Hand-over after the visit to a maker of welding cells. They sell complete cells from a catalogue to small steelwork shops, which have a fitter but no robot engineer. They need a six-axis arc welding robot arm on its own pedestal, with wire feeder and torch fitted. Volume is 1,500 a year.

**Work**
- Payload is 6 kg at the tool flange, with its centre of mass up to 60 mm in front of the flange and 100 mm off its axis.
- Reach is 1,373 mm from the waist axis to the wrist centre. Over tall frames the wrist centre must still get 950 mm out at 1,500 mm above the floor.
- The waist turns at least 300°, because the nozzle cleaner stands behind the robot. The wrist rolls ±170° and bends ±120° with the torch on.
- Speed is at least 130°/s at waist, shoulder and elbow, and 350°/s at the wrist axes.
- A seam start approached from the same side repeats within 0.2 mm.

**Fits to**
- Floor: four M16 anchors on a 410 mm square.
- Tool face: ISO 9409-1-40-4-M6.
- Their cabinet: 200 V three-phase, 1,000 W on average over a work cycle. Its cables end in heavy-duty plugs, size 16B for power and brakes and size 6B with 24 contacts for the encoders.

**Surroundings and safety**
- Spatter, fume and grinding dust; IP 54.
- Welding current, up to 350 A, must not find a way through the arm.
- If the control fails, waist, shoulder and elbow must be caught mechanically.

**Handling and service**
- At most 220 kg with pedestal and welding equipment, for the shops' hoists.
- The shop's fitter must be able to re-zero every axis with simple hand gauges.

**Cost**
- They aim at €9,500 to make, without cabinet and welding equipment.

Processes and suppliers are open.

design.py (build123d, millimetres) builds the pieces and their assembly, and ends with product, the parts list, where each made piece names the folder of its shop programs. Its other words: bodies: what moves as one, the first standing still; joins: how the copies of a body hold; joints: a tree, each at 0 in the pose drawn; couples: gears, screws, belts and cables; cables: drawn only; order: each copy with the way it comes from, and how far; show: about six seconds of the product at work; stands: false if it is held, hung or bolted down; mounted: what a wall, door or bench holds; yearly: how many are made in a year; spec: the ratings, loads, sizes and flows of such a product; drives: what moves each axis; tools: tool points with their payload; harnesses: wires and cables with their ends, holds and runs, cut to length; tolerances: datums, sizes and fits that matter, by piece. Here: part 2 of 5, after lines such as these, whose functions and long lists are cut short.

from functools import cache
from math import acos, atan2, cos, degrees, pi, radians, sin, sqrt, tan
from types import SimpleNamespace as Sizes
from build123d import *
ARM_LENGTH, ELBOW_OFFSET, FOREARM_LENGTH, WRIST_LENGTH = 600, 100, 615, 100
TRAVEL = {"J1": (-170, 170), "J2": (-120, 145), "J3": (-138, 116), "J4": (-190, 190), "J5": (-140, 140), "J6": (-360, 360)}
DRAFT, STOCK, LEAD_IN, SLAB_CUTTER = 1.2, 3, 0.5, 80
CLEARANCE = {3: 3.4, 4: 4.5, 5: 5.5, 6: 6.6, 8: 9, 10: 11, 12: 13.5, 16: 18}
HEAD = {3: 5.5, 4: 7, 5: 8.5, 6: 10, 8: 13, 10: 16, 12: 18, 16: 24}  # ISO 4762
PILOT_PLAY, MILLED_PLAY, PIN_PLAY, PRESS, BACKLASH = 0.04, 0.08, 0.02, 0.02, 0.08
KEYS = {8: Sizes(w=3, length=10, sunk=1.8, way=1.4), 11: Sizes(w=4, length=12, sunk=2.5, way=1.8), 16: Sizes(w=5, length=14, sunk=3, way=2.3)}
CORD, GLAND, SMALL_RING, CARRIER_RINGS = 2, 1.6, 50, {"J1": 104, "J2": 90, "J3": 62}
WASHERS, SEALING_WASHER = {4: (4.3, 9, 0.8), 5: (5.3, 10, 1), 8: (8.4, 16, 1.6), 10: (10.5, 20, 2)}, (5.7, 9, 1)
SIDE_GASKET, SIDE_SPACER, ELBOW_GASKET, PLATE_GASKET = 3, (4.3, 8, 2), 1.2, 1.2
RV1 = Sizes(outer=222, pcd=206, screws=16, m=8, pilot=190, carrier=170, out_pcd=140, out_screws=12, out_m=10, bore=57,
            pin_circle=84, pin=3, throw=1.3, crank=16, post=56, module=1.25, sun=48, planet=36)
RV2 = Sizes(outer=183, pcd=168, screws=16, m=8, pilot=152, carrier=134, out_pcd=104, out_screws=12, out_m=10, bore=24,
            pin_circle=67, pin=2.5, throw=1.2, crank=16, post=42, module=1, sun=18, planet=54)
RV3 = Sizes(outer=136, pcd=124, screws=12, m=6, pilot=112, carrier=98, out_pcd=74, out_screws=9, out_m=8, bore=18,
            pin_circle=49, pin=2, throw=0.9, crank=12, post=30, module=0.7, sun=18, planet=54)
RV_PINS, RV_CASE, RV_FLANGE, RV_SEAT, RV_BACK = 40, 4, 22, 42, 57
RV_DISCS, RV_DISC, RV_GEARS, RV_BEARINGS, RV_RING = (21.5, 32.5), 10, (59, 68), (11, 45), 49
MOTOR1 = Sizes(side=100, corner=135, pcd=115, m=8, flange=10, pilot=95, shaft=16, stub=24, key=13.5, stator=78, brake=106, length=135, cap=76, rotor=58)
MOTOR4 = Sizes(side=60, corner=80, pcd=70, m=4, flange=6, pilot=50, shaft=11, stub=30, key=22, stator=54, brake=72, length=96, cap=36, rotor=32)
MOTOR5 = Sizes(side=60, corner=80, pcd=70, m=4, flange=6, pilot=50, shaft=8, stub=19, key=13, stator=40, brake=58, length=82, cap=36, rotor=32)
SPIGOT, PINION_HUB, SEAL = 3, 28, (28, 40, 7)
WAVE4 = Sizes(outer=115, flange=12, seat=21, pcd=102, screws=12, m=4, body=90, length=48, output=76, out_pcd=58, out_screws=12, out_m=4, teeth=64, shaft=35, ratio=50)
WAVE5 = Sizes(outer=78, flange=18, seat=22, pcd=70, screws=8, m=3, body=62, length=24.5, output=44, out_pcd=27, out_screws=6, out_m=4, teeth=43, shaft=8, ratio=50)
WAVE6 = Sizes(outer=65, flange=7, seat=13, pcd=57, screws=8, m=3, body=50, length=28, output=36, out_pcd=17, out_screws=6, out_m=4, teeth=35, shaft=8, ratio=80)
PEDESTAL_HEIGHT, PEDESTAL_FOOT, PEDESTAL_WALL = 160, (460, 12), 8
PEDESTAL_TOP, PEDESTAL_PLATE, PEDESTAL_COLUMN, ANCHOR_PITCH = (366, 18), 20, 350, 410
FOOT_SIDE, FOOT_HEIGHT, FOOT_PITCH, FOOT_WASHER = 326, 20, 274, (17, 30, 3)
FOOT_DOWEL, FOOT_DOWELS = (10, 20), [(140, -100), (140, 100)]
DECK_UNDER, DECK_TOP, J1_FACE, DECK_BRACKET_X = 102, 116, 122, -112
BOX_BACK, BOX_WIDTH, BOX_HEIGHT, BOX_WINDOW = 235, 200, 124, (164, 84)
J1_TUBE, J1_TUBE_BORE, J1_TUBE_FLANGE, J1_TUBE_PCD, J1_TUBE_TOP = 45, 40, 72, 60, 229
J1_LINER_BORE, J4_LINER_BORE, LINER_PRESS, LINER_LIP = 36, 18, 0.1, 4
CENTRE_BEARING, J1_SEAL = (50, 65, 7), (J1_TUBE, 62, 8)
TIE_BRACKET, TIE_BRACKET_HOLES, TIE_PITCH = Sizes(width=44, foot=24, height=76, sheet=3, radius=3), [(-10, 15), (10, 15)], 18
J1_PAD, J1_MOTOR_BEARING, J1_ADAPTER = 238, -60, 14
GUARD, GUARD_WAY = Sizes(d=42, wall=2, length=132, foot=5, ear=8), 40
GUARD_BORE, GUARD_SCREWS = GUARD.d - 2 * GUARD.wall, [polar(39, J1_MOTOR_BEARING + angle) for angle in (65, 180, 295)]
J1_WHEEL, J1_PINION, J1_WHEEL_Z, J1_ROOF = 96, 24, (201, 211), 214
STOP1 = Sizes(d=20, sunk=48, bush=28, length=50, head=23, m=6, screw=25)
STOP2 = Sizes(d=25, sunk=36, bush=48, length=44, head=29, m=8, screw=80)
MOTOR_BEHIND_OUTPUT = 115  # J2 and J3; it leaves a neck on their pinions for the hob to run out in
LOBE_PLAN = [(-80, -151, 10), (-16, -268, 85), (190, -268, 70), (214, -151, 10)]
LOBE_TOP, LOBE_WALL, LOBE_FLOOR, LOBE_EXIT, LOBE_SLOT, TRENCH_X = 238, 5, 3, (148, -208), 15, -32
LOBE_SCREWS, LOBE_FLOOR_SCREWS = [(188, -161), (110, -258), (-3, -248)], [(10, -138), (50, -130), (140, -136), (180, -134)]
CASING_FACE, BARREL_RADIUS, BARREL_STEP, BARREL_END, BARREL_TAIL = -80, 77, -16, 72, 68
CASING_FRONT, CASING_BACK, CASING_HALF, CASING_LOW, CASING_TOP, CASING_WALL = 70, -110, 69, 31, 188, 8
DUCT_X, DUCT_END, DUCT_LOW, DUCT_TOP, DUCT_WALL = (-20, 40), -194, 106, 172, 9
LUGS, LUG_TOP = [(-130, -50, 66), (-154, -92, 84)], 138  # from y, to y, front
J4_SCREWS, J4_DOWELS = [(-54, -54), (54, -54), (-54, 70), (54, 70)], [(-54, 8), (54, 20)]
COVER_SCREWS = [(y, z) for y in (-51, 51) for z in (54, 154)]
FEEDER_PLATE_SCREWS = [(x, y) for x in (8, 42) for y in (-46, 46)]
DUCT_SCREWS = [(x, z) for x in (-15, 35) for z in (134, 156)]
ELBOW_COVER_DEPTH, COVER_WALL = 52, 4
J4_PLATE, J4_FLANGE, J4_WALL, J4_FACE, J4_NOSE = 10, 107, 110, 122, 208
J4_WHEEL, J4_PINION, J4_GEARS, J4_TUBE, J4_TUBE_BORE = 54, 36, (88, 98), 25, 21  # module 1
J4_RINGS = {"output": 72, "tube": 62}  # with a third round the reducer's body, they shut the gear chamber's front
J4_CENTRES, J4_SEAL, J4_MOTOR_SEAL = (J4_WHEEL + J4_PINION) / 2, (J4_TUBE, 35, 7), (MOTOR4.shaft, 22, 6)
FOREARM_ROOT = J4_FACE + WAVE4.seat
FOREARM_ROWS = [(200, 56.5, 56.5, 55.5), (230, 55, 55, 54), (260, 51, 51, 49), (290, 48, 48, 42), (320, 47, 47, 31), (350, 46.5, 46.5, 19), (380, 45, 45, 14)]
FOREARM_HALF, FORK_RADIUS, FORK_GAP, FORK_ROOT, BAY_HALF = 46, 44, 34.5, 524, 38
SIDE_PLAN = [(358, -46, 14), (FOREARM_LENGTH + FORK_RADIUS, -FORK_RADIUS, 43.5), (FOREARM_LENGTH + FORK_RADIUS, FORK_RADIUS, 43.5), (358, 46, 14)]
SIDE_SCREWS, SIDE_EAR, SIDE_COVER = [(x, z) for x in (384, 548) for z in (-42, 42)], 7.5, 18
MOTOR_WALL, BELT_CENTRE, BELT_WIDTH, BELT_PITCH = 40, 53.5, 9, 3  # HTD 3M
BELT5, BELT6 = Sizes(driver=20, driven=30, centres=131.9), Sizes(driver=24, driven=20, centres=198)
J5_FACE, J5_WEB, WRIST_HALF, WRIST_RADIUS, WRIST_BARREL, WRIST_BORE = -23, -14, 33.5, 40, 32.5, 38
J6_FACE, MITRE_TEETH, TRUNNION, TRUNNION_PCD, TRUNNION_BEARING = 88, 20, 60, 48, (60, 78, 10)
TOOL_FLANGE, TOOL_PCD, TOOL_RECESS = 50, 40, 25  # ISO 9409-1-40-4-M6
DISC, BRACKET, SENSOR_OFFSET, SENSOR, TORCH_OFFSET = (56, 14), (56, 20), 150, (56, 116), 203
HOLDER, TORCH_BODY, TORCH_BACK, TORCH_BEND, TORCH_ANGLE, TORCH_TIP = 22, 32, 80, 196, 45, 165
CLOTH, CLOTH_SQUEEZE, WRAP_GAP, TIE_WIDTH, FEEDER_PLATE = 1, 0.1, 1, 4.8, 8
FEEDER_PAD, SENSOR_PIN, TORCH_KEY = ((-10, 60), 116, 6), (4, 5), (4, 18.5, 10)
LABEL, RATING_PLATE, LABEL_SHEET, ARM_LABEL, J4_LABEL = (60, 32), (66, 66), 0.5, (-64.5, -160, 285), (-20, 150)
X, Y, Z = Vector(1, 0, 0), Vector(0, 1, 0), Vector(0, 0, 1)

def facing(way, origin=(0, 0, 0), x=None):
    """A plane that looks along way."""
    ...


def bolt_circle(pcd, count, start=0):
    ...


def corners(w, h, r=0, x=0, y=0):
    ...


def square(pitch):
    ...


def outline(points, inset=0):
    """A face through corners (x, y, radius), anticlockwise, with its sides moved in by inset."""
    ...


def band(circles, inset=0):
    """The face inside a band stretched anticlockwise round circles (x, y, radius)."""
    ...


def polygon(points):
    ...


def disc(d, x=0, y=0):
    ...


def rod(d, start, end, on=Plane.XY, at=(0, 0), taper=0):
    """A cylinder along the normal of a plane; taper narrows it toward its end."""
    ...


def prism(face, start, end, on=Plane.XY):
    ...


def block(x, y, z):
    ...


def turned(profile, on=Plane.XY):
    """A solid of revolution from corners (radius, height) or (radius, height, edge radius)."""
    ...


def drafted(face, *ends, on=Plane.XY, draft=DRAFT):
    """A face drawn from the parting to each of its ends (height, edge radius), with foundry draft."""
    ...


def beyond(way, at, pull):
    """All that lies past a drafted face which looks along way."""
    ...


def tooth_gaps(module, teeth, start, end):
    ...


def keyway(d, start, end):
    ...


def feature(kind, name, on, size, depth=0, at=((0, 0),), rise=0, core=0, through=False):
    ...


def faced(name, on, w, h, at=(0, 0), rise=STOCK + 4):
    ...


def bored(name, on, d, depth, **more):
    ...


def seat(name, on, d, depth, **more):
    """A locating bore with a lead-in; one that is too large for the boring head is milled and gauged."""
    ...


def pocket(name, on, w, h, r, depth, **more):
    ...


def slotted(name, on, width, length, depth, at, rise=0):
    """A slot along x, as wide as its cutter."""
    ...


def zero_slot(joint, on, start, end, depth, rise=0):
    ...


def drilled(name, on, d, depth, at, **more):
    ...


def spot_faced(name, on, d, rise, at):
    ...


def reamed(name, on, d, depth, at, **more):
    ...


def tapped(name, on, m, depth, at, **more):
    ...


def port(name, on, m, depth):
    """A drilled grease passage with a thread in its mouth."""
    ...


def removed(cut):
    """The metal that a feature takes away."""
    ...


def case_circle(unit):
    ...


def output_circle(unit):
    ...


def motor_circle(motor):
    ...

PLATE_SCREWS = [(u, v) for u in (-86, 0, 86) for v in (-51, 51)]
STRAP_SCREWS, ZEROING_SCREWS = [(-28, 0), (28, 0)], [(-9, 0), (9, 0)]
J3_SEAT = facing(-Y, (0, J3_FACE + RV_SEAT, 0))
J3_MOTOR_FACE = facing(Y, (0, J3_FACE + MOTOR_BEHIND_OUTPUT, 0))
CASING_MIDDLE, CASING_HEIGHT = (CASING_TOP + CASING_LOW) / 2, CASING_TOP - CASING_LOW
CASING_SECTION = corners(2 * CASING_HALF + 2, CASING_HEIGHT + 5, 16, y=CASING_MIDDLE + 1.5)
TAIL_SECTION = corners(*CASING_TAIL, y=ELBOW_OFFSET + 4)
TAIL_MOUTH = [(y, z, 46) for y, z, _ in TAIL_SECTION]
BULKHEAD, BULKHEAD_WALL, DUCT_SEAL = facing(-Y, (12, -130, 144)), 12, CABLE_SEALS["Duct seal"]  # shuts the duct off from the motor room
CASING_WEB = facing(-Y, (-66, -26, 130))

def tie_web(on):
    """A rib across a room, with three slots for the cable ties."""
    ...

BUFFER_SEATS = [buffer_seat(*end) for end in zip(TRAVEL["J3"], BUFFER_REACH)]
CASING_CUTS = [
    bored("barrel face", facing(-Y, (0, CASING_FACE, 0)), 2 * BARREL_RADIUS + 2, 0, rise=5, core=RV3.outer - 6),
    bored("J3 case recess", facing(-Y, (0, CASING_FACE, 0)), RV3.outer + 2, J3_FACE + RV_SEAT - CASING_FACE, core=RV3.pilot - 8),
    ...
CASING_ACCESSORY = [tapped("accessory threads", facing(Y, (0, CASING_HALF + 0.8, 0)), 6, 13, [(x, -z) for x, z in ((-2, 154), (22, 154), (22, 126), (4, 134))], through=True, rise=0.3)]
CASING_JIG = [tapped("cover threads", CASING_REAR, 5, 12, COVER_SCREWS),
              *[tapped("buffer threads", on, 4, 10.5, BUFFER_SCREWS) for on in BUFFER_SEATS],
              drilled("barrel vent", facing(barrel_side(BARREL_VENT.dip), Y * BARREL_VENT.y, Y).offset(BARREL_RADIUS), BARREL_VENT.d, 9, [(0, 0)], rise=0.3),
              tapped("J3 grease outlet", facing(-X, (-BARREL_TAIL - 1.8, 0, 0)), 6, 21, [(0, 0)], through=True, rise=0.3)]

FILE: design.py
@cache
def elbow_casing_casting():
    with BuildPart() as casting:
        extrude(Plane.YZ * outline(CASING_SECTION), CASING_FRONT + STOCK, taper=DRAFT)
        loft([Plane.YZ * outline(CASING_SECTION), Plane.YZ.offset(CASING_BACK - STOCK) * outline(TAIL_SECTION)], ruled=True)
        barrel = [(0, CASING_FACE - 6), (BARREL_RADIUS, CASING_FACE - 6), (BARREL_RADIUS, BARREL_STEP, 5), (BARREL_TAIL + 2, BARREL_STEP + 6, 5), (BARREL_TAIL, BARREL_END + 1, 8), (0, BARREL_END + 1)]
        add(turned(barrel, facing(Y, x=Z)).cut(*beyond(-Y, STOCK + 1 - CASING_FACE, X), *beyond(Y, BARREL_END, X)))
        duct = block((DUCT_X[0], DUCT_X[1]), (DUCT_END - 6, -40), (DUCT_LOW - 0.2, DUCT_TOP + 0.2))
        duct = duct.fillet(14, duct.edges().filter_by(Axis.Y))
        seats = [prism(outline(corners(300, 80)), 0, 30, on) for on in BUFFER_SEATS]
        add(duct.cut(*beyond(Z, DUCT_TOP, X), *beyond(-Z, -DUCT_LOW, X), *beyond(-Y, STOCK - DUCT_END, X)).cut(seats[0]))
        for (start, end, front), low in zip(LUGS, (DUCT_LOW + 1, DUCT_LOW - 1)):
            add(drafted(outline([(start, low, 6), (end, low, 6), (end, LUG_TOP + low - DUCT_LOW, 6), (start, LUG_TOP + low - DUCT_LOW, 6)]), (front, 3), (-11, 3), on=Plane.YZ).cut(*seats))
    return casting.part


@cache
def elbow_casing_rooms():
    """The motor room with its cable duct, the J3 gear chamber and the J3 motor well."""
    wall, ledge, floor = CASING_WALL, J3_SEAT.origin.Y - STOCK, J3_MOTOR_FACE.origin.Y
    with BuildPart() as room:
        middle = Plane.YZ * outline(corners(2 * (CASING_HALF - wall), CASING_HEIGHT - 2 * wall - 2, 24, y=CASING_MIDDLE - 0.5))
        extrude(middle, CASING_FRONT - 22)
        loft([middle, Plane.YZ.offset(CASING_BACK - 5) * outline(TAIL_MOUTH, wall)], ruled=True)
        add(prism(outline(corners(70, 96, 8, y=ELBOW_OFFSET + 29)), 10, CASING_FRONT + 5, Plane.YZ))
        add(rod(2 * BARREL_RADIUS, -100, 100, facing(Y)), mode=Mode.SUBTRACT)
        near, far = DUCT_X[0] + DUCT_WALL, DUCT_X[1] - DUCT_WALL
        low, high = DUCT_LOW + DUCT_WALL + 1, DUCT_TOP - DUCT_WALL + 1
        add(prism(outline([(near + 21, low, 7), (far, low, 7), (far, high, 7), (near, high, 7), (near, low + 25, 7)]), 40, 5 - DUCT_END, Plane.XZ))
        add(prism(outline(corners(far - near - 1, 50, 7, sum(DUCT_X) / 2, DUCT_END + 13)), DUCT_LOW - 1, DUCT_LOW + 30))  # the cables come in from below
        add([tie_web(CASING_WEB), prism(disc(90).cut(disc(DUCT_SEAL.bore - 2 * STOCK)).face(), -BULKHEAD_WALL, 2, BULKHEAD)], mode=Mode.SUBTRACT)
    gears = turned([(0, CASING_FACE - 6), (RV3.outer / 2 - 2, CASING_FACE - 6), (RV3.outer / 2 - 3, ledge, 3), (RV3.pilot / 2 - 3, ledge), (RV3.pilot / 2 - 5, floor - 17, 6), (0, floor - 17)], facing(Y))
    well = turned([(0, floor + 2.5), (57, floor + 2.5, 4), (58, BARREL_END + 2), (0, BARREL_END + 2)], facing(Y))
    return room.part, gears, well


def make_elbow_casing():
    with BuildPart() as casing:
        add(elbow_casing_casting())
        add(list(elbow_casing_rooms()), mode=Mode.SUBTRACT)
        for cut in CASING_ACCESSORY + CASING_CUTS + CASING_JIG:
            add(removed(cut), mode=Mode.SUBTRACT, clean=False)
    return casing.part


ELBOW_COVER_CUTS = [
    faced("rim", facing(-Z), 150, 176, (0, -CASING_MIDDLE)),
    drilled("screw holes", facing(-Z), CLEARANCE[5], 21, [(y, -z) for y, z in COVER_SCREWS]),
    spot_faced("screw seats", facing(Z, (0, 0, 20)), 10, ELBOW_COVER_DEPTH - 20, COVER_SCREWS),
]
COVER_PARTING = Plane.XY.offset(-2)


def elbow_cover_casting():
    return drafted(outline(TAIL_SECTION), (ELBOW_COVER_DEPTH + 2, 22), on=COVER_PARTING, draft=2)


def elbow_cover_room():
    with BuildPart() as room:
        add(drafted(outline(TAIL_SECTION, COVER_WALL), (ELBOW_COVER_DEPTH + 2 - COVER_WALL, 18), on=COVER_PARTING, draft=2))
        for y, z in COVER_SCREWS:
            corner = corners(40, 40, 7, y + (13 if y > 0 else -13), z + (13 if z > ELBOW_OFFSET else -13))
            add(prism(outline(corner), -3, ELBOW_COVER_DEPTH), mode=Mode.SUBTRACT)
    return room.part


def make_elbow_cover():
    with BuildPart() as cover:
        add(elbow_cover_casting())
        add(elbow_cover_room(), mode=Mode.SUBTRACT)
        for cut in ELBOW_COVER_CUTS:
            add(removed(cut), mode=Mode.SUBTRACT, clean=False)
    return cover.part


# The J4 housing, its motor plate and their gears stand on z along the forearm, with y up.
J4_BACK = CASING_FRONT + J4_PLATE
J4_REAR = facing(-Z, (0, 0, J4_BACK), -X)
J4_CHEEK = CASING_HALF - 0.5
J4_LABEL_SEAT = Pos(-J4_CHEEK, J4_LABEL[0], J4_BACK) * Rot(Y=DRAFT) * facing(-X, Z * (J4_LABEL[1] - J4_BACK), Z).location
J4_HOUSING_CUTS = [
    faced("rear face", J4_REAR, 150, 176, (0, CASING_MIDDLE - ELBOW_OFFSET)),
    bored("gear chamber", J4_REAR, 70, J4_WALL - J4_BACK),
    bored("pinion chamber", J4_REAR, 44, J4_GEARS[1] + 4 - J4_BACK, at=[(0, J4_CENTRES)]),
    bored("input shaft way", J4_REAR.offset(J4_BACK - J4_WALL), 46, J4_FACE - J4_WALL + 6),
    drilled("reducer screw holes", J4_REAR.offset(J4_BACK - J4_WALL), CLEARANCE[WAVE4.out_m], J4_FACE - J4_WALL + 6, output_circle(WAVE4)),
    drilled("casing screw holes", J4_REAR, CLEARANCE[8], 19, J4_SCREWS),
    reamed("dowel holes", J4_REAR, 6.05, 10, [(-u, v) for u, v in J4_DOWELS]),
    faced("nose", facing(Z, (0, 0, J4_NOSE)), 140, 140),
    bored("shroud", facing(Z, (0, 0, J4_NOSE)), WAVE4.outer + 3, J4_NOSE - J4_FACE - 2, core=0),
    seat("reducer pilot", facing(Z, (0, 0, J4_FACE + 2)), WAVE4.output, 2, core=46),
    feature("groove", "reducer O-ring groove", facing(Z, (0, 0, J4_FACE)), J4_RINGS["output"], GLAND, core=J4_RINGS["output"] - 6),
    spot_faced("casing screw seats", facing(Z, (0, 0, J4_BACK + 17)), HEAD[8] + 2, 100, J4_SCREWS),
    zero_slot("J4", facing(Z, (0, 0, J4_NOSE), Y), 55, 69, 4),
]
J4_HOUSING_JIG = [port(name, facing(side, side * (CASING_HALF - 0.4) + Vector(0, -10, J4_BACK + 14)), 6, 38) for name, side in (("J4 grease inlet", X), ("J4 grease outlet", -X))]


@cache
def j4_housing_casting():
    with BuildPart() as casting:
        add(drafted(outline(corners(2 * CASING_HALF, CASING_HEIGHT, 15, y=CASING_MIDDLE - ELBOW_OFFSET)), (J4_FLANGE - J4_BACK + STOCK, 5), on=Plane.XY.offset(J4_BACK - STOCK)))
        nose = [(J4_FLANGE - 8, 67, 31), (J4_NOSE + STOCK, 64.5, 64)]  # a square chin that runs out into the round collar
        loft([Plane.XY.offset(z) * outline([(-r, -r, chin), (r, -r, chin), (r, r, r - 0.5), (-r, r, r - 0.5)]) for z, r, chin in nose], ruled=True)
        fillet(casting.faces().sort_by(Axis.Z)[-1].edges(), 7.5)
        add(drafted(outline(corners(2 * J4_CHEEK, LABEL[1] + 6, 2.5, y=J4_LABEL[0])), (J4_LABEL[1] + LABEL[0] / 2 + 6 - J4_BACK, 0), on=Plane.XY.offset(J4_BACK)))  # flat cheeks of the chin
        add(turned([(0, J4_FACE + 4.5), (WAVE4.outer / 2 - 4, J4_FACE + 4.5, 4), (WAVE4.outer / 2 - 1, J4_NOSE + 4), (0, J4_NOSE + 4)]), mode=Mode.SUBTRACT)
    return casting.part


def j4_housing_room():
    return turned([(0, J4_BACK - STOCK), (32, J4_BACK - STOCK), (31, J4_WALL - STOCK, 4), (0, J4_WALL - STOCK)])


def make_j4_housing():
    with BuildPart() as housing:
        add(j4_housing_casting())
        for cut in J4_HOUSING_CUTS + J4_HOUSING_JIG:
            add(removed(cut), mode=Mode.SUBTRACT, clean=False)
    return housing.part


# ---------------------------------------------------------------- forearm and wrist

J5_MOTOR_X, J6_MOTOR_X = FOREARM_LENGTH - BELT5.centres, FOREARM_LENGTH - BELT6.centres
FOREARM_END = facing(-X, (FOREARM_ROOT, 0, 0))
J4_TUBE_FACE, J4_TUBE_PCD = FOREARM_END.offset(WAVE4.seat - WAVE4.length - 10), 70
J5_SEAT = facing(-Y, (FOREARM_LENGTH, J5_FACE - WAVE5.flange, 0))
HAND_OPENING = SIDE_PLAN[0][0] + COVER_WALL + 1  # under both side covers, over the J6 motor's plugs and before the cable ties
FOREARM_WEB = facing(Z, (325, 0, -9))


def motor_bay(x, side):
    """A wrist motor goes in from one side and is screwed to the far wall, through slots that tension its belt."""
    window, wall = facing(-side, (x, -side.Y * FOREARM_HALF, 0)), facing(side, (x, side.Y * FOREARM_HALF, 0))
    return [pocket("motor window", window, 68, 66, 11, FOREARM_HALF + MOTOR_WALL),
            pocket("motor pilot slot", wall, MOTOR5.pilot + 3, MOTOR5.pilot + 0.4, MOTOR5.pilot / 2, FOREARM_HALF - MOTOR_WALL + 3),
            pocket("motor screw slots", wall, 7, CLEARANCE[4], 2.2, FOREARM_HALF - MOTOR_WALL + 3, at=motor_circle(MOTOR5))]


FOREARM_CUTS = [
    faced("root face", FOREARM_END, 130, 130),
    seat("J4 reducer pilot", FOREARM_END, WAVE4.body, J4_TUBE_FACE.origin.X - FOREARM_ROOT, core=48),
    tapped("J4 reducer threads", FOREARM_END, WAVE4.m, 13, case_circle(WAVE4)),
    bored("cable tube O-ring seat", J4_TUBE_FACE, J4_RINGS["tube"], GLAND, core=48),
    seat("cable tube pilot", J4_TUBE_FACE.offset(-GLAND), 56, 5, core=48),
    tapped("cable tube threads", J4_TUBE_FACE, 4, 8, bolt_circle(J4_TUBE_PCD, 4, 45)),
    *[faced("cover face", facing(side, side * FOREARM_HALF), 340, 110, (505, 0)) for side in (Y, -Y)],
    *motor_bay(J5_MOTOR_X, -Y),
    *motor_bay(J6_MOTOR_X, Y),
    *[pocket("hand opening", facing(side, side * FOREARM_HALF), width, 56, 6.5, 14, at=[(HAND_OPENING + width / 2, 0)]) for side, width in ((Y, 21), (-Y, 36))],
    *[tapped("cover threads", facing(side, side * FOREARM_HALF), 4, 10, SIDE_SCREWS) for side in (Y, -Y)],
    seat("trunnion bearing seat", facing(Y, (FOREARM_LENGTH, FOREARM_HALF, 0)), TRUNNION_BEARING[1], 16),  # the outer ring floats, since the J5 reducer locates the wrist
    bored("J5 flange recess", facing(-Y, (FOREARM_LENGTH, -FOREARM_HALF, 0)), WAVE5.outer + 0.5, FOREARM_HALF + J5_SEAT.origin.Y),
    seat("J5 reducer pilot", J5_SEAT, WAVE5.body, 11),
    tapped("J5 reducer threads", J5_SEAT, WAVE5.m, 12, bolt_circle(WAVE5.pcd, WAVE5.screws), through=True),  # the belt runs between the screws' heads
    pocket("fork", facing(Z, (0, 0, 51)), 160, 2 * FORK_GAP, 11, 102, at=[(FORK_ROOT + 80, 0)], core=2 * FORK_GAP - 8),
    zero_slot("J4", facing(Z, (0, 0, WAVE4.outer / 2)), J4_NOSE - 4, J4_NOSE + 12, 2.5, 0.5),
    zero_slot("J5", facing(Z, (FOREARM_LENGTH, 0, FORK_RADIUS), Y), FORK_GAP - 4, FORK_GAP + 7, 1.5, 0.5),
]


def forearm_cone(wall=0):
    sections = []
    for x, w, h, r in FOREARM_ROWS:
        side = [(w - h * tan(radians(DRAFT)), -h, r), (w, 0, 0), (w - h * tan(radians(DRAFT)), h, r)]
        sections.append(Plane.YZ.offset(x) * outline(side + [(-y, -z, r) for y, z, r in side], wall).outer_wire())
    return Solid.make_loft(sections)


def fork_scoops(wall=0):
    """Room in the fork's root for the wrist and its cloth at both ends of J5."""
    return [rod(2 * (WRIST_BARREL + CLOTH + wall) + 1, 75, 140, facing(Vector(cos(turn), 0, sin(turn)), X * FOREARM_LENGTH, Y)) for end in TRAVEL["J5"] for turn in [radians(1.01 * end)]]


@cache
def forearm_casting():
    with BuildPart() as casting:
        extrude(Plane.XZ * outline(SIDE_PLAN), FOREARM_HALF + 4, both=True)
        add([rod(2 * SIDE_EAR, side * 24, side * (FOREARM_HALF + 4), Plane.XZ, at) for at in SIDE_SCREWS for side in (1, -1)])
        with Locations([(x, side * 24, z) for x, z in SIDE_SCREWS for side in (1, -1)]):
            Sphere(SIDE_EAR, rotation=(90, 0, 0))
        add(beyond(Y, FOREARM_HALF + STOCK, Z) + beyond(-Y, FOREARM_HALF + STOCK, Z), mode=Mode.SUBTRACT)
        add(forearm_cone())
        add(turned([(0, FOREARM_ROOT - 6), (WAVE4.outer / 2, FOREARM_ROOT - 6), (WAVE4.outer / 2, J4_NOSE + 4), (50, J4_NOSE + 16), (0, J4_NOSE + 16)], Plane.YZ).cut(*beyond(-X, STOCK + 1 - FOREARM_ROOT, Z)))
        add(drafted(outline(corners(160, 2 * FORK_GAP - 7, 9, x=FORK_ROOT + 83.5)), (60, 0), (-60, 0), draft=-1.5), mode=Mode.SUBTRACT)
        add(fork_scoops(), mode=Mode.SUBTRACT)
    return casting.part


@cache
def forearm_room():
    """Reducer bore, cable way and motor bay, with a window for each motor and a rib to tie the cables to."""
    ledge = J4_TUBE_FACE.origin.X
    with BuildPart() as room:
        add(forearm_cone(6))
        add(turned([(0, FOREARM_ROOT - 6), (WAVE4.body / 2 - 3, FOREARM_ROOT - 6), (WAVE4.body / 2 - 3, ledge - STOCK, 3), (25, ledge - STOCK), (25, 210), (0, 210)], Plane.YZ))
        add(prism(outline(corners(2 * BAY_HALF - 1, 2 * BAY_HALF - 2, 8)), 362, FORK_ROOT - 6.5, Plane.YZ))
        for x, side in ((J5_MOTOR_X, Y), (J6_MOTOR_X, -Y)):
            add(prism(outline(corners(62, 60, 10, x=x)), 0, FOREARM_HALF + 5, facing(side)))
        add([tie_web(FOREARM_WEB), *fork_scoops(5)], mode=Mode.SUBTRACT)
    return room.part


def make_forearm():
    with BuildPart() as forearm:
        add(forearm_casting())
        add(forearm_room(), mode=Mode.SUBTRACT)
        for cut in FOREARM_CUTS:
            add(removed(cut), mode=Mode.SUBTRACT, clean=False)
    return forearm.part


SIDE_COVER_CUTS = [
    faced("rim", facing(-Z), 330, 120, (508, 0)),
    drilled("screw holes", facing(-Z), CLEARANCE[4], 11, SIDE_SCREWS),
    spot_faced("screw seats", facing(Z, (0, 0, 10)), 8, SIDE_COVER - 9, SIDE_SCREWS),
]


def side_cover_dome(wall=0):
    ramp = Plane((SIDE_PLAN[0][0], 0, 3), z_dir=(-1, 0, 2.1))  # the tail runs out into the forearm
    return drafted(outline(SIDE_PLAN, wall), (SIDE_COVER + 2 - wall, 12 - wall), on=COVER_PARTING, draft=2).split(ramp.offset(-wall), Keep.BOTTOM)


def side_cover_casting():
    return side_cover_dome() + [drafted(disc(2 * SIDE_EAR, *at), (15, 2), on=COVER_PARTING, draft=2) for at in SIDE_SCREWS]


def side_cover_room():
    return side_cover_dome(COVER_WALL) - [rod(2 * SIDE_EAR - 2, -3, SIDE_COVER, at=at) for at in SIDE_SCREWS]


def make_side_cover():
    with BuildPart() as cover:
        add(side_cover_casting())
        add(side_cover_room(), mode=Mode.SUBTRACT)
        for cut in SIDE_COVER_CUTS:
            add(removed(cut), mode=Mode.SUBTRACT, clean=False)
    return cover.part


WRIST_LEFT, J6_SEAT = facing(Y, (0, WRIST_HALF, 0)), facing(X, (J6_FACE - WAVE6.seat, 0, 0))
WRIST_CUTS = [
    faced("right face", facing(-Y, (0, -WRIST_HALF, 0)), 90, 90),
    bored("J5 reducer skirt", facing(-Y, (0, -WRIST_HALF, 0)), WAVE5.body + 2, WRIST_HALF + J5_FACE - 1.5),
    seat("J5 output pilot", facing(-Y, (0, J5_FACE - 1.5, 0)), WAVE5.output, 1.5),
    faced("left face", WRIST_LEFT, 90, 90),
    seat("trunnion pilot", WRIST_LEFT, WRIST_BORE, WRIST_HALF - J5_WEB),
    spot_faced("J5 output screw seats", facing(Y, (0, J5_WEB - 4.5, 0)), 8, 5, output_circle(WAVE5)),
    drilled("J5 output screw holes", facing(-Y, (0, J5_FACE, 0)), CLEARANCE[4], 5, output_circle(WAVE5)),
    tapped("trunnion threads", WRIST_LEFT, 4, 10, bolt_circle(TRUNNION_PCD, 4, 45)),
    faced("J6 face", J6_SEAT, 80, 80),
    seat("J6 reducer pilot", J6_SEAT, WAVE6.body, WAVE6.length - WAVE6.seat + 1),
    spot_faced("J6 input way", facing(X, (6, 0, 0)), 25, J6_FACE - WAVE6.length - 6, [(0, 0)]),
    tapped("J6 reducer threads", J6_SEAT, WAVE6.m, 8, case_circle(WAVE6)),
    zero_slot("J5", facing(Y, WRIST_LEFT.origin, Z), WRIST_RADIUS - 7, WRIST_RADIUS + 4, 4),
    zero_slot("J6", facing(X, J6_SEAT.origin, -Z), WRIST_BARREL - 4, WRIST_BARREL + 4, 6),
]
WRIST_JIG = [port(name, facing(side, side * WRIST_RADIUS + Y * 4), 6, 23) for name, side in (("wrist grease inlet", -X), ("wrist grease outlet", -Z))]


@cache
def wrist_housing_casting():
    with BuildPart() as casting:
        Cylinder(WRIST_RADIUS, 2 * WRIST_HALF + 8, rotation=(90, 0, 0))
        add(beyond(Y, WRIST_HALF + 2.5, Z) + beyond(-Y, WRIST_HALF + 2.5, Z), mode=Mode.SUBTRACT)
        extrude(Plane.YZ * disc(2 * WRIST_BARREL), J6_SEAT.origin.X + 4)
        add(beyond(X, J6_SEAT.origin.X + 2.5, Z), mode=Mode.SUBTRACT)
    return casting.part


def wrist_housing_room():
    floor, mouth = J6_FACE - WAVE6.length + 2, J6_SEAT.origin.X + STOCK
    return rod(WRIST_BORE - 5, J5_WEB + STOCK, WRIST_HALF + STOCK, facing(Y)) + turned([(0, 0), (8.5, 0), (10, floor), (22, floor, 2), (22.5, mouth), (0, mouth)], facing(X))


def make_wrist_housing():
    with BuildPart() as housing:
        add(wrist_housing_casting())
        for cut in WRIST_CUTS + WRIST_JIG:
            add(removed(cut), mode=Mode.SUBTRACT, clean=False)
    return housing.part


# ---------------------------------------------------------------- turned pieces
# A lathe profile is its outside and its bore, each a run of (diameter, from, to); all ends are chamfered.


def lathe(outside, bore=()):
    return Sizes(outside=list(outside), bore=list(bore))


def stepped(steps, way):
    """Corners (radius, height) of a run of diameters; way is 1 outside and -1 in a bore."""
    points = []
    for k, (d, start, end) in enumerate(steps):
        r, edge = d / 2, d / 2 - way * LEAD_IN
        proud = [not 0 <= j < len(steps) or way * (d - steps[j][0]) > 1.5 for j in (k - 1, k + 1)]
        points += [(edge, start), (r, start + LEAD_IN)] if proud[0] else [(r, start)]
        points += [(r, end - LEAD_IN), (edge, end)] if proud[1] else [(r, end)]
    return points


def half_section(profile):
    outside = stepped(profile.outside, 1)
    bore = stepped(profile.bore, -1) or [(0, outside[0][1]), (0, outside[-1][1])]
    return Plane.XZ * polygon(outside + bore[::-1])


def shaft(d):
    return d - PILOT_PLAY


J1_TUBE_PROFILE = lathe([(J1_TUBE_FLANGE, -6, 0), (shaft(J1_TUBE), 0, J1_TUBE_TOP - DECK_UNDER)], [(J1_TUBE_BORE, -6, J1_TUBE_TOP - DECK_UNDER)])
J1_TUBE_CUTS = [drilled("screw holes", facing(-Z, (0, 0, -6)), CLEARANCE[5], 6, bolt_circle(J1_TUBE_PCD, 3))]


def make_j1_cable_tube():
    with BuildPart() as tube:
        revolve(half_section(J1_TUBE_PROFILE), Axis.Z)
        add(removed(*J1_TUBE_CUTS), mode=Mode.SUBTRACT)
    return tube.part


def tube_ends(tube):
    return [facing(-Z, Z * tube.bore[0][1]).location, Pos(0, 0, tube.bore[0][2])]


def liner_profile(tube, bore, lip):
    """A liner is pressed into each end of a cable tube, and the two keep the cables off the steel."""
    d, start, end = tube.bore[0]
    length = (end - start - 1) / 2
    return lathe([(d + LINER_PRESS, -length, 0), (lip, 0, LINER_LIP)], [(bore, -length, LINER_LIP)])


J1_LINER_PROFILE = liner_profile(J1_TUBE_PROFILE, J1_LINER_BORE, J1_TUBE - 1)


def make_j1_tube_liner():
    with BuildPart() as liner:
        revolve(half_section(J1_LINER_PROFILE), Axis.Z)
    return liner.part


def stop_profile(stop):
    """The J1 pin is solid, and its screw comes from the table; those of J2 are screwed down through their middle."""
    screw_seat, top = stop.screw - 2 * stop.m - stop.sunk, stop.length + 3
    bore = [] if stop is STOP1 else [(CLEARANCE[stop.m], -stop.sunk, screw_seat), (HEAD[stop.m] + 1, screw_seat, top)]
    return lathe([(stop.d - PIN_PLAY, -stop.sunk, stop.length), (stop.head, stop.length, top)], bore)


J1_STOP_CUTS = [tapped("screw thread", facing(-Z, (0, 0, -STOP1.sunk)), STOP1.m, 2 * STOP1.m + 2, [(0, 0)])]


def stop_pin(stop, cuts=()):
    with BuildPart() as pin:
        revolve(half_section(stop_profile(stop)), Axis.Z)
        for cut in cuts:
            add(removed(cut), mode=Mode.SUBTRACT)
    return pin.part


def make_j1_stop_pin():
    return stop_pin(STOP1, J1_STOP_CUTS)


def make_j2_stop_pin():
    return stop_pin(STOP2)


SUN_Z = (J1_FACE + RV_GEARS[0] - 0.5, J1_FACE + RV_GEARS[1])
CENTRE_JOURNAL, CENTRE_NECK = CENTRE_BEARING[0] + PRESS, 56.5
# The wheel is a piece of its own, so that the hob can run out of the sun; shrunk on, it holds 130 N m against a peak of 38
WHEEL_BORE, WHEEL_SEAT = 54, 54.05
CENTRE_GEAR_PROFILE = lathe([(CENTRE_JOURNAL, J1_FACE + RV_BACK - 7, J1_FACE + RV_BACK), (55, J1_FACE + RV_BACK, SUN_Z[0]), (RV1.module * (RV1.sun + 2), *SUN_Z), (CENTRE_NECK, SUN_Z[1], J1_WHEEL_Z[0]),
                             (WHEEL_SEAT, J1_WHEEL_Z[0], J1_ROOF), (CENTRE_JOURNAL, J1_ROOF, J1_ROOF + 7)], [(J1_TUBE + 1, J1_FACE + RV_BACK - 7, J1_ROOF + 7)])
CENTRE_WHEEL_PROFILE = lathe([(RV1.module * (J1_WHEEL + 2), *J1_WHEEL_Z)], [(WHEEL_BORE, *J1_WHEEL_Z)])


def make_j1_centre_gear():
    with BuildPart() as gear:
        revolve(half_section(CENTRE_GEAR_PROFILE), Axis.Z)
        add(tooth_gaps(RV1.module, RV1.sun, *SUN_Z), mode=Mode.SUBTRACT, clean=False)
    return gear.part


def make_j1_centre_wheel():
    with BuildPart() as wheel:
        revolve(half_section(CENTRE_WHEEL_PROFILE), Axis.Z)
        add(tooth_gaps(RV1.module, J1_WHEEL, *J1_WHEEL_Z), mode=Mode.SUBTRACT, clean=False)
    return wheel.part


def pinion_sizes(module, teeth, start, end):
    """An input pinion on a keyed motor shaft, measured from the motor's face."""
    hub, tip = SPIGOT + 0.5, MOTOR1.stub
    profile = lathe([(PINION_HUB, hub, tip + 5), (round(module * (teeth - 3)), tip + 5, start), (module * (teeth + 2), start, end)], [(MOTOR1.shaft, hub, tip + 1), (CLEARANCE[5], tip + 1, end)])
    return Sizes(module=module, teeth=teeth, start=start, end=end, profile=profile, keyway=(hub, tip - 1), relief=(MOTOR1.shaft + 6, tip - 3, tip + 1))


J1_MOTOR_Z = J1_PAD + J1_ADAPTER
SUN_SPAN = (MOTOR_BEHIND_OUTPUT - RV_GEARS[1] - 1, MOTOR_BEHIND_OUTPUT - RV_GEARS[0] + 1)
PINION1 = pinion_sizes(RV1.module, J1_PINION, J1_MOTOR_Z - J1_WHEEL_Z[1] - 1, J1_MOTOR_Z - J1_WHEEL_Z[0] + 1)

PINION2, PINION3 = pinion_sizes(RV2.module, RV2.sun, *SUN_SPAN), pinion_sizes(RV3.module, RV3.sun, *SUN_SPAN)


def input_pinion(sizes):
    with BuildPart() as pinion:
        revolve(half_section(sizes.profile), Axis.Z)
        add(rod(*sizes.relief), mode=Mode.SUBTRACT)  # the slotting tool and its chips run out into this groove
        add(keyway(MOTOR1.shaft, *sizes.keyway), mode=Mode.SUBTRACT)
        add(tooth_gaps(sizes.module, sizes.teeth, sizes.start, sizes.end), mode=Mode.SUBTRACT, clean=False)
    return pinion.part


def make_j1_pinion():
    return input_pinion(PINION1)


def make_j2_pinion():
    return input_pinion(PINION2)


def make_j3_pinion():
    return input_pinion(PINION3)


J4_INPUT, J4_INPUT_END, J4_INPUT_PCD, J4_BORE = 42, J4_FACE - 20, 35.5, 29
J4_GEAR_PROFILE = lathe([(J4_WHEEL + 2, *J4_GEARS), (48, J4_GEARS[1], J4_INPUT_END + 3)], [(J4_BORE, J4_GEARS[0], J4_INPUT_END), (J4_INPUT, J4_INPUT_END, J4_INPUT_END + 3)])
J4_GEAR_CUTS = [drilled("screw holes", facing(-Z, (0, 0, J4_GEARS[0])), CLEARANCE[3], J4_INPUT_END - J4_GEARS[0], bolt_circle(J4_INPUT_PCD, 6))]


def make_j4_gear():
    with BuildPart() as gear:
        revolve(half_section(J4_GEAR_PROFILE), Axis.Z)
        add(removed(*J4_GEAR_CUTS), mode=Mode.SUBTRACT)
        add(tooth_gaps(1, J4_WHEEL, *J4_GEARS), mode=Mode.SUBTRACT, clean=False)
    return gear.part


J4_PINION_PROFILE = lathe([(2 * MOTOR4.shaft, J4_BACK + 1, J4_GEARS[0]), (J4_PINION + 2, *J4_GEARS)], [(MOTOR4.shaft, J4_BACK + 1, J4_GEARS[1])])
J4_SET_SCREW, SHAFT_FLAT, FLAT_DEPTH = J4_GEARS[0] - 3.5, 3.5, 0.5
J4_PINION_CUTS = [tapped("set screw thread", facing(-X, (-MOTOR4.shaft, 0, J4_SET_SCREW)), 4, 8, [(0, 0)], through=True)]


def make_j4_pinion():
    with BuildPart() as pinion:
        revolve(half_section(J4_PINION_PROFILE), Axis.Z)
        add(removed(*J4_PINION_CUTS), mode=Mode.SUBTRACT)
        add(keyway(*J4_PINION_PROFILE.bore[0]), mode=Mode.SUBTRACT)
        add(tooth_gaps(1, J4_PINION, *J4_GEARS), mode=Mode.SUBTRACT, clean=False)
    return pinion.part


J4_TUBE_Z, J4_TUBE_END = J4_TUBE_FACE.origin.X, CASING_FRONT + 1
J4_TUBE_PROFILE = lathe([(J4_TUBE, J4_TUBE_END, J4_TUBE_Z - 4), (80, J4_TUBE_Z - 4, J4_TUBE_Z), (shaft(56), J4_TUBE_Z, J4_TUBE_Z + 6)], [(J4_TUBE_BORE, J4_TUBE_END, J4_TUBE_Z + 6)])
J4_TUBE_CUTS = [drilled("screw holes", facing(Z, (0, 0, J4_TUBE_Z)), CLEARANCE[4], 4, bolt_circle(J4_TUBE_PCD, 4, 45))]


def make_j4_cable_tube():
    with BuildPart() as tube:
        revolve(half_section(J4_TUBE_PROFILE), Axis.Z)
        add(removed(*J4_TUBE_CUTS), mode=Mode.SUBTRACT)
    return tube.part


J4_LINER_PROFILE = liner_profile(J4_TUBE_PROFILE, J4_LINER_BORE, J4_TUBE - 0.5)


def make_j4_tube_liner():
    with BuildPart() as liner:
        revolve(half_section(J4_LINER_PROFILE), Axis.Z)
    return liner.part


MITRE_BACK, MITRE_SCREW, MITRE_KEY, CROSS_BEARING, CROSS_SEAL = 23, 17, 15, (8, 19, 6), (8, 16, 7)
TRUNNION_STEP, TRUNNION_GROOVE = FOREARM_HALF - TRUNNION_BEARING[2], (26, 29)
CROSS_SEAT = CROSS_BEARING[1] + PIN_PLAY / 2  # H7 for a 698, of which only the inner ring is pressed
TRUNNION_PROFILE = lathe([(shaft(WRIST_BORE), MITRE_BACK, TRUNNION_GROOVE[0]), (WRIST_BORE - 2 * GLAND, *TRUNNION_GROOVE), (shaft(WRIST_BORE), TRUNNION_GROOVE[1], WRIST_HALF),
                          (TRUNNION + 4, WRIST_HALF, TRUNNION_STEP), (TRUNNION + PRESS, TRUNNION_STEP, FOREARM_HALF)],
                         [(CROSS_SEAT, MITRE_BACK, MITRE_BACK + 6), (CROSS_SEAL[1], MITRE_BACK + 6, FOREARM_HALF - 6.2), (CROSS_SEAT, FOREARM_HALF - 6.2, FOREARM_HALF)])
TRUNNION_CUTS = [spot_faced("screw seats", facing(Z, (0, 0, WRIST_HALF + 8)), 8, 5, bolt_circle(TRUNNION_PCD, 4, 45)),
                 drilled("screw holes", facing(Z, (0, 0, WRIST_HALF + 8)), CLEARANCE[4], 8, bolt_circle(TRUNNION_PCD, 4, 45))]


def make_trunnion():
    with BuildPart() as trunnion:
        revolve(half_section(TRUNNION_PROFILE), Axis.Z)
        for cut in TRUNNION_CUTS:
            add(removed(cut), mode=Mode.SUBTRACT)
    return trunnion.part


CROSS_SHAFT_PROFILE = lathe([(CROSS_BEARING[0] + PRESS / 4, 8, 60)])  # k5
CROSS_SHAFT_CUTS = [pocket("flats", facing(-X, (-SHAFT_FLAT, 0, 0), -Y), 24, 8, 3.2, 0, at=[(0, MITRE_SCREW), (0, BELT_CENTRE)], rise=1),
                    slotted("key seats", facing(X, (4, 0, 0), Z), KEYS[8].w, KEYS[8].length, KEYS[8].sunk, [(MITRE_KEY, 0), (BELT_CENTRE, 0)])]


def make_cross_shaft():
    with BuildPart() as cross:
        revolve(half_section(CROSS_SHAFT_PROFILE), Axis.Z)
        for cut in CROSS_SHAFT_CUTS:
            add(removed(cut), mode=Mode.SUBTRACT)
    return cross.part


FLANGE_BACK = J6_FACE - WRIST_LENGTH
TOOL_FLANGE_PROFILE = lathe([(TOOL_FLANGE, FLANGE_BACK - 1.5, 0)], [(WAVE6.output, FLANGE_BACK - 1.5, FLANGE_BACK), (10, FLANGE_BACK, -8), (TOOL_RECESS, -8, 0)])
TOOL_FLANGE_CUTS = [drilled("reducer screw holes", facing(Z, (0, 0, -8)), CLEARANCE[4], 4, output_circle(WAVE6)),
                    tapped("tool threads", facing(Z), 6, 15.5, bolt_circle(TOOL_PCD, 4, 45), through=True),
                    reamed("pin hole", facing(Z), 6, 7, [(TOOL_PCD / 2, 0)]),
                    zero_slot("J6", facing(Z, x=-X), TOOL_FLANGE / 2 - 3.5, TOOL_FLANGE / 2 + 3, 4)]


def make_tool_flange():
    with BuildPart() as flange:
        revolve(half_section(TOOL_FLANGE_PROFILE), Axis.Z)
        for cut in TOOL_FLANGE_CUTS:
            add(removed(cut), mode=Mode.SUBTRACT)
    return flange.part


DISC_PROFILE = lathe([(shaft(TOOL_RECESS), -SPIGOT, 0), (DISC[0], 0, DISC[1]), (shaft(TOOL_RECESS), DISC[1], DISC[1] + SPIGOT)])
DISC_CUTS = [drilled("screw holes", facing(Z, (0, 0, DISC[1])), CLEARANCE[6], DISC[1], bolt_circle(TOOL_PCD, 4, 45)),
             reamed("pin holes", facing(Z, (0, 0, DISC[1])), 6, DISC[1] + 1, bolt_circle(TOOL_PCD, 2), through=True)]


def make_insulating_disc():
    with BuildPart() as insulator:
        revolve(half_section(DISC_PROFILE), Axis.Z)
        for cut in DISC_CUTS:
            add(removed(cut), mode=Mode.SUBTRACT)
    return insulator.part


# ---------------------------------------------------------------- milled pieces


def motor_outline(motor):
    return (outline(corners(motor.side, motor.side)) & disc(motor.corner)).face()


ADAPTER_SPIGOT = (shaft(36), 5)
ADAPTER_CUTS = [seat("motor pilot", facing(-Z), MOTOR1.pilot, SPIGOT + 1),
                seat("oil seal seat", facing(-Z, (0, 0, SPIGOT + 1)), SEAL[1], SEAL[2]),
                bored("pinion way", facing(-Z, (0, 0, SPIGOT + 1 + SEAL[2])), PINION_HUB + 2, 9),
                feature("groove", "O-ring groove", facing(Z, (0, 0, J1_ADAPTER)), SMALL_RING, GLAND, core=SMALL_RING - 8),
                drilled("screw holes", facing(-Z), CLEARANCE[MOTOR1.m], J1_ADAPTER, motor_circle(MOTOR1))]


def make_j1_motor_adapter():
    with BuildPart() as adapter:
        extrude(motor_outline(MOTOR1), J1_ADAPTER, dir=Z)
        add(rod(ADAPTER_SPIGOT[0], J1_ADAPTER, J1_ADAPTER + ADAPTER_SPIGOT[1]))
        chamfer(adapter.edges().sort_by(Axis.Z)[-1], LEAD_IN)
        for cut in ADAPTER_CUTS:
            add(removed(cut), mode=Mode.SUBTRACT)
    return adapter.part


J4_PLATE_PLAN = corners(2 * CASING_HALF - 1, CASING_HEIGHT, 15, y=CASING_MIDDLE - ELBOW_OFFSET)
J4_MOTOR_SCREWS = [(x, y + J4_CENTRES) for x, y in motor_circle(MOTOR4)]
J4_PLATE_FRONT, J4_PLATE_REAR = facing(Z, (0, 0, J4_BACK)), facing(-Z, (0, 0, CASING_FRONT), -X)
J4_PLATE_CUTS = [seat("motor pilot", J4_PLATE_REAR, MOTOR4.pilot, SPIGOT + 0.5, at=[(0, J4_CENTRES)]),
                 seat("motor seal seat", J4_PLATE_FRONT, J4_MOTOR_SEAL[1], J4_PLATE - SPIGOT, at=[(0, J4_CENTRES)]),
                 seat("oil seal seat", J4_PLATE_FRONT, *J4_SEAL[1:]),
                 bored("cable tube way", J4_PLATE_FRONT.offset(-7), J4_TUBE + 3, J4_PLATE - 6.5),
                 tapped("motor threads", J4_PLATE_FRONT, MOTOR4.m, J4_PLATE + 2, J4_MOTOR_SCREWS, through=True),
                 drilled("casing screw holes", J4_PLATE_FRONT, CLEARANCE[8], J4_PLATE, J4_SCREWS),
                 reamed("dowel holes", J4_PLATE_REAR, 6.05, J4_PLATE + 0.5, [(-u, v) for u, v in J4_DOWELS], through=True)]


def make_j4_motor_plate():
    with BuildPart() as plate:
        extrude(J4_PLATE_FRONT * outline(J4_PLATE_PLAN), -J4_PLATE)
        for cut in J4_PLATE_CUTS:
            add(removed(cut), mode=Mode.SUBTRACT)
    return plate.part


ZEROING_BLOCK = (42, 28, 20)  # its face, parallel to the lower arm's axis, takes a precision level that checks the zero of J2
ZEROING_CUTS = [spot_faced("screw seats", facing(Z, (0, 0, 11)), HEAD[6] + 1, ZEROING_BLOCK[2] - 11, ZEROING_SCREWS),
                drilled("screw holes", facing(Z, (0, 0, 11)), CLEARANCE[6], 11, ZEROING_SCREWS)]


def make_zeroing_block():
    with BuildPart() as gauge:
        with BuildSketch():
            RectangleRounded(*ZEROING_BLOCK[:2], 3)
        extrude(amount=ZEROING_BLOCK[2])
        for cut in ZEROING_CUTS:
            add(removed(cut), mode=Mode.SUBTRACT)
    return gauge.part


BRACKET_TOP, SENSOR_PCD = DISC[1] + BRACKET[1], (40, 26)
SENSOR_TOP = BRACKET_TOP + SENSOR[1]
BUSH = Sizes(bore=6.3, sleeve=8, length=19, short=12, collar=13, rim=2)  # with the disc and the feeder's pad, these keep welding current out of the arm
BRACKET_PLAN = [(0, 0, BRACKET[0] / 2), (SENSOR_OFFSET, 0, BRACKET[0] / 2)]
SENSOR_SCREWS = [[(SENSOR_OFFSET + x, y) for x, y in bolt_circle(pcd, 4, 45)] for pcd in SENSOR_PCD]
SENSOR_PINS = [[(SENSOR_OFFSET + x, y) for x, y in bolt_circle(pcd, 2)] for pcd in SENSOR_PCD]
BRACKET_CUTS = [pocket("lightening pocket", facing(Z, (0, 0, BRACKET_TOP)), 86, 38, 11, 13, at=[(SENSOR_OFFSET / 2, 0)]),
                drilled("flange screw holes", facing(Z, (0, 0, BRACKET_TOP)), BUSH.sleeve + 0.5, BRACKET[1], bolt_circle(TOOL_PCD, 4, 45)),
                drilled("sensor screw holes", facing(Z, (0, 0, BRACKET_TOP)), CLEARANCE[5], BRACKET[1], SENSOR_SCREWS[0]),
                reamed("sensor pin holes", facing(Z, (0, 0, BRACKET_TOP)), SENSOR_PIN[0], SENSOR_PIN[1] + 1, SENSOR_PINS[0]),
                seat("disc pilot", facing(-Z, (0, 0, DISC[1])), TOOL_RECESS, SPIGOT + 0.5),
                reamed("pin hole", facing(-Z, (0, 0, DISC[1])), 6 - PRESS, 7, [(-TOOL_PCD / 2, 0)])]


def make_torch_bracket():
    with BuildPart() as bracket:
        extrude(Plane.XY.offset(DISC[1]) * band(BRACKET_PLAN), BRACKET[1])
        for cut in BRACKET_CUTS:
            add(removed(cut), mode=Mode.SUBTRACT)
    return bracket.part


HOLDER_TOP, CLAMP_X = facing(Z, (0, 0, SENSOR_TOP + HOLDER)), TORCH_OFFSET + 25
HOLDER_PLAN = [(SENSOR_OFFSET, 0, 25), (CLAMP_X - 9, 0, 22)]
CLAMP_SEAT = facing(-Y, (CLAMP_X, -10, SENSOR_TOP + HOLDER / 2))
HOLDER_CUTS = [seat("torch bore", HOLDER_TOP, TORCH_BODY, HOLDER + 0.5, at=[(TORCH_OFFSET, 0)]),
               drilled("sensor screw holes", HOLDER_TOP, CLEARANCE[5], HOLDER, SENSOR_SCREWS[1]),
               reamed("sensor pin holes", facing(-Z, (0, 0, SENSOR_TOP)), SENSOR_PIN[0], SENSOR_PIN[1] + 1, SENSOR_PINS[1]),
               slotted("torch keyway", facing(-Z, (0, 0, SENSOR_TOP)), TORCH_KEY[0], 10, TORCH_KEY[2] + 1, [(TORCH_OFFSET - TORCH_BODY / 2, 0)]),
               spot_faced("clamp screw seat", CLAMP_SEAT, HEAD[6] + 1, 13, [(0, 0)]),
               drilled("clamp screw hole", CLAMP_SEAT, CLEARANCE[6], 9, [(0, 0)]),
               tapped("clamp thread", CLAMP_SEAT.offset(-11), 6, 23, [(0, 0)], rise=11, through=True)]
HOLDER_SLIT = (TORCH_OFFSET + 12, 2)


def make_torch_holder():
    with BuildPart() as holder:
        extrude(HOLDER_TOP * band(HOLDER_PLAN), -HOLDER)
        for cut in HOLDER_CUTS:
            add(removed(cut), mode=Mode.SUBTRACT)
        add(block((HOLDER_SLIT[0], CLAMP_X + 20), (-HOLDER_SLIT[1] / 2, HOLDER_SLIT[1] / 2), (SENSOR_TOP, SENSOR_TOP + HOLDER)), mode=Mode.SUBTRACT)
    return holder.part


# ---------------------------------------------------------------- plate, sheet and cloth


PEDESTAL_FOOT_JIG = [drilled("fixture holes", facing(Z, (0, 0, PEDESTAL_FOOT[1])), CLEARANCE[6], PEDESTAL_FOOT[1], square(300))]  # inside the column


def pedestal_foot_blank():
    return outline(corners(PEDESTAL_FOOT[0], PEDESTAL_FOOT[0], 20)).cut(disc(280), *[disc(CLEARANCE[16], *at) for at in square(ANCHOR_PITCH)]).face()


def make_pedestal_foot():
    with BuildPart() as foot:
        extrude(pedestal_foot_blank(), PEDESTAL_FOOT[1])
        add(removed(*PEDESTAL_FOOT_JIG), mode=Mode.SUBTRACT)
    return foot.part


COLUMN_HEIGHT = PEDESTAL_HEIGHT - PEDESTAL_FOOT[1] - PEDESTAL_TOP[1]


def make_pedestal_column():
    with BuildPart() as column:
        with BuildSketch():
            RectangleRounded(PEDESTAL_COLUMN, PEDESTAL_COLUMN, 2 * PEDESTAL_WALL)
            offset(amount=-PEDESTAL_WALL, mode=Mode.SUBTRACT)
        extrude(amount=COLUMN_HEIGHT)
    return column.part


PEDESTAL_FACE = facing(Z, (0, 0, PEDESTAL_TOP[1]))
PEDESTAL_JIG = [drilled("fixture holes", facing(Z, (0, 0, PEDESTAL_PLATE)), CLEARANCE[6], PEDESTAL_PLATE, square(150)),  # in the middle, which lies under the base's hollow and is not faced
                tapped("foot bolt threads", facing(Z, (0, 0, PEDESTAL_PLATE)), 16, PEDESTAL_PLATE + 4, square(FOOT_PITCH), through=True)]
PEDESTAL_CUTS = [*[faced("mounting face", PEDESTAL_FACE.rotated((0, 0, angle)), PEDESTAL_TOP[0] + 4, 90, (0, PEDESTAL_TOP[0] / 2 - 43), PEDESTAL_PLATE - PEDESTAL_TOP[1]) for angle in range(0, 360, 90)],
                 reamed("foot dowel holes", PEDESTAL_FACE, FOOT_DOWEL[0] - PRESS, FOOT_DOWEL[1] / 2, FOOT_DOWELS)]


def pedestal_top_blank():
    return outline(corners(PEDESTAL_TOP[0], PEDESTAL_TOP[0], 10)).cut(disc(120)).face()


def make_pedestal_top():
    with BuildPart() as top:
        extrude(pedestal_top_blank(), PEDESTAL_PLATE)
        for cut in PEDESTAL_JIG + PEDESTAL_CUTS:
            add(removed(cut), mode=Mode.SUBTRACT)
    return top.part


SHEET, PANEL, SIGNAL_WINDOW = 3, 5, (48, 35, 2)
POWER_SOCKET, SIGNAL_SOCKET, BATTERY_BOX, EARTH_STUD = (-57, -3), (24, -22), (24, 22), (-26, 24)
BOARD, BOARD_AT, BOARD_SPACER, BOARD_THICKNESS = (100, 44), (24, -19), 14, 1.6
BOARD_HOLES, LOCK_WASHER = [(-45, -16), (45, -16), (-45, 2), (45, 2)], (5.3, 10, 0.6)
POWER_SOCKET_HOLES, BATTERY_BOX_HOLES, SOCKET_FLANGE = [p[:2] for p in corners(32, 103)], [(-36, 0), (36, 0)], 5  # bulkhead housing size 16B
SIGNAL_SOCKET_HOLES = [p[:2] for p in corners(70, 32)]  # bulkhead housing size 6B


def moved(points, by):
    return [(x + by[0], y + by[1]) for x, y in points]


PLATE_CUTS = [tapped("socket threads", facing(Z, (0, 0, PANEL)), 4, PANEL + 2,
                     moved(POWER_SOCKET_HOLES, POWER_SOCKET) + moved(SIGNAL_SOCKET_HOLES, SIGNAL_SOCKET) + moved(BATTERY_BOX_HOLES, BATTERY_BOX), through=True),
              tapped("board threads", facing(Z, (0, 0, PANEL)), 3, PANEL + 2, moved(BOARD_HOLES, BOARD_AT), through=True),
              tapped("earth thread", facing(Z, (0, 0, PANEL)), 5, PANEL + 2, [EARTH_STUD], through=True)]


def connector_plate_blank():
    openings = [outline(corners(35, 82, 2, *POWER_SOCKET)), outline(corners(*SIGNAL_WINDOW, *SIGNAL_SOCKET)), disc(20, *BATTERY_BOX)]  # inserts of size 16B and 6B
    return outline(corners(BOX_WIDTH - 10, BOX_HEIGHT - 5, 5)).cut(*openings, *[disc(CLEARANCE[5], *at) for at in PLATE_SCREWS]).face()


def make_connector_plate():
    with BuildPart() as plate:
        extrude(connector_plate_blank(), PANEL)
        for cut in PLATE_CUTS:
            add(removed(cut), mode=Mode.SUBTRACT)
    return plate.part


def make_plate_gasket():
    with BuildPart() as gasket:
        with BuildSketch():
            RectangleRounded(BOX_WIDTH - 10, BOX_HEIGHT - 5, 5)
            with Locations((0, POWER_SOCKET[1])):
                RectangleRounded(BOX_WINDOW[0] - 4, BOX_WINDOW[1] - 4, 5, mode=Mode.SUBTRACT)
            with Locations(PLATE_SCREWS):
                Circle(WASHERS[5][1] / 2, mode=Mode.SUBTRACT)
        extrude(amount=PLATE_GASKET)
    return gasket.part


EXIT_BRACKET = (LOBE_EXIT[0], LOBE_EXIT[1] + 10)


def make_lobe_floor():
    with BuildPart() as floor:
        with BuildSketch():
            add(outline([*LOBE_PLAN, (204, -119, 8), (-60, -119, 8)]))
            with Locations(LOBE_FLOOR_SCREWS + LOBE_SCREWS):
                Circle(CLEARANCE[6] / 2, mode=Mode.SUBTRACT)
            with Locations(moved(TIE_BRACKET_HOLES, EXIT_BRACKET)):
                Circle(CLEARANCE[5] / 2, mode=Mode.SUBTRACT)
        extrude(amount=LOBE_FLOOR)
    return floor.part


def make_tie_bracket():
    t, r, height = TIE_BRACKET.sheet, TIE_BRACKET.radius, TIE_BRACKET.height
    with BuildPart() as bracket:
        angle = [(0, 0, r + t), (TIE_BRACKET.foot, 0, 0), (TIE_BRACKET.foot, t, 0), (t, t, r), (t, height, 0), (0, height, 0)]
        extrude(Plane.YZ * outline(angle), TIE_BRACKET.width / 2, both=True)
        with Locations(TIE_BRACKET_HOLES):
            Hole(CLEARANCE[5] / 2)
        with Locations([Plane.XZ * Pos(0, height - 9 - z) for z in (0, TIE_PITCH)]):
            Hole(4)  # for the ties
    return bracket.part


def guard_flange(bore, holes, thickness):
    with BuildPart() as flange:
        with BuildSketch():
            add(band([(*at, GUARD.ear) for at in GUARD_SCREWS]))
            Circle(bore / 2, mode=Mode.SUBTRACT)
            with Locations(GUARD_SCREWS):
                Circle(holes / 2, mode=Mode.SUBTRACT)
        extrude(amount=thickness)
    return flange.part


def make_guard_foot():
    return guard_flange(GUARD_BORE, CLEARANCE[5], GUARD.foot)


def make_guard_gasket():
    return guard_flange(GUARD_WAY, WASHERS[5][1], PLATE_GASKET)


def make_guard_tube():
    return make_ring(GUARD_BORE, GUARD.d, GUARD.length)


def make_cable_strap():
    with BuildPart() as strap:
        with BuildSketch():
            RectangleRounded(74, 16, 6)
            with Locations(*STRAP_SCREWS, *[(k * TIE_PITCH, 0) for k in (-1, 0, 1)]):
                Circle(CLEARANCE[5] / 2, mode=Mode.SUBTRACT)
        extrude(amount=SHEET)
    return strap.part


DUCT_TONGUE = DUCT_LOW - 22


def make_duct_cover():
    with BuildPart() as cover:
        with BuildSketch():
            with Locations((sum(DUCT_X) / 2, (DUCT_TOP + DUCT_TONGUE) / 2)):
                RectangleRounded(DUCT_X[1] - DUCT_X[0] + 3, DUCT_TOP - DUCT_TONGUE, 14)
            with Locations(DUCT_SCREWS):
                Circle(CLEARANCE[4] / 2, mode=Mode.SUBTRACT)
            with Locations((sum(DUCT_X) / 2, DUCT_TONGUE + 9)):
                Circle(4, mode=Mode.SUBTRACT)  # for the ties
        extrude(amount=SHEET)
    return cover.part


FEEDER_SCREWS = [(-70, -28), (80, -29), (80, 29)]
FEEDER_PLATE_CUTS = [tapped("feeder threads", facing(Z, (0, 0, FEEDER_PLATE)), 6, FEEDER_PLATE + 2, FEEDER_SCREWS, through=True),
                     drilled("casing screw holes", facing(Z, (0, 0, FEEDER_PLATE)), BUSH.sleeve + 0.5, FEEDER_PLATE, FEEDER_PLATE_SCREWS)]
FEEDER_PAD_CUTS = [drilled("casing screw holes", facing(Z, (0, 0, FEEDER_PAD[2])), BUSH.sleeve + 0.5, FEEDER_PAD[2], FEEDER_PLATE_SCREWS)]


def feeder_plate_blank():
    return outline(corners(180, 116, 10, x=5)).cut(outline(corners(70, 50, 10, x=-20))).face()
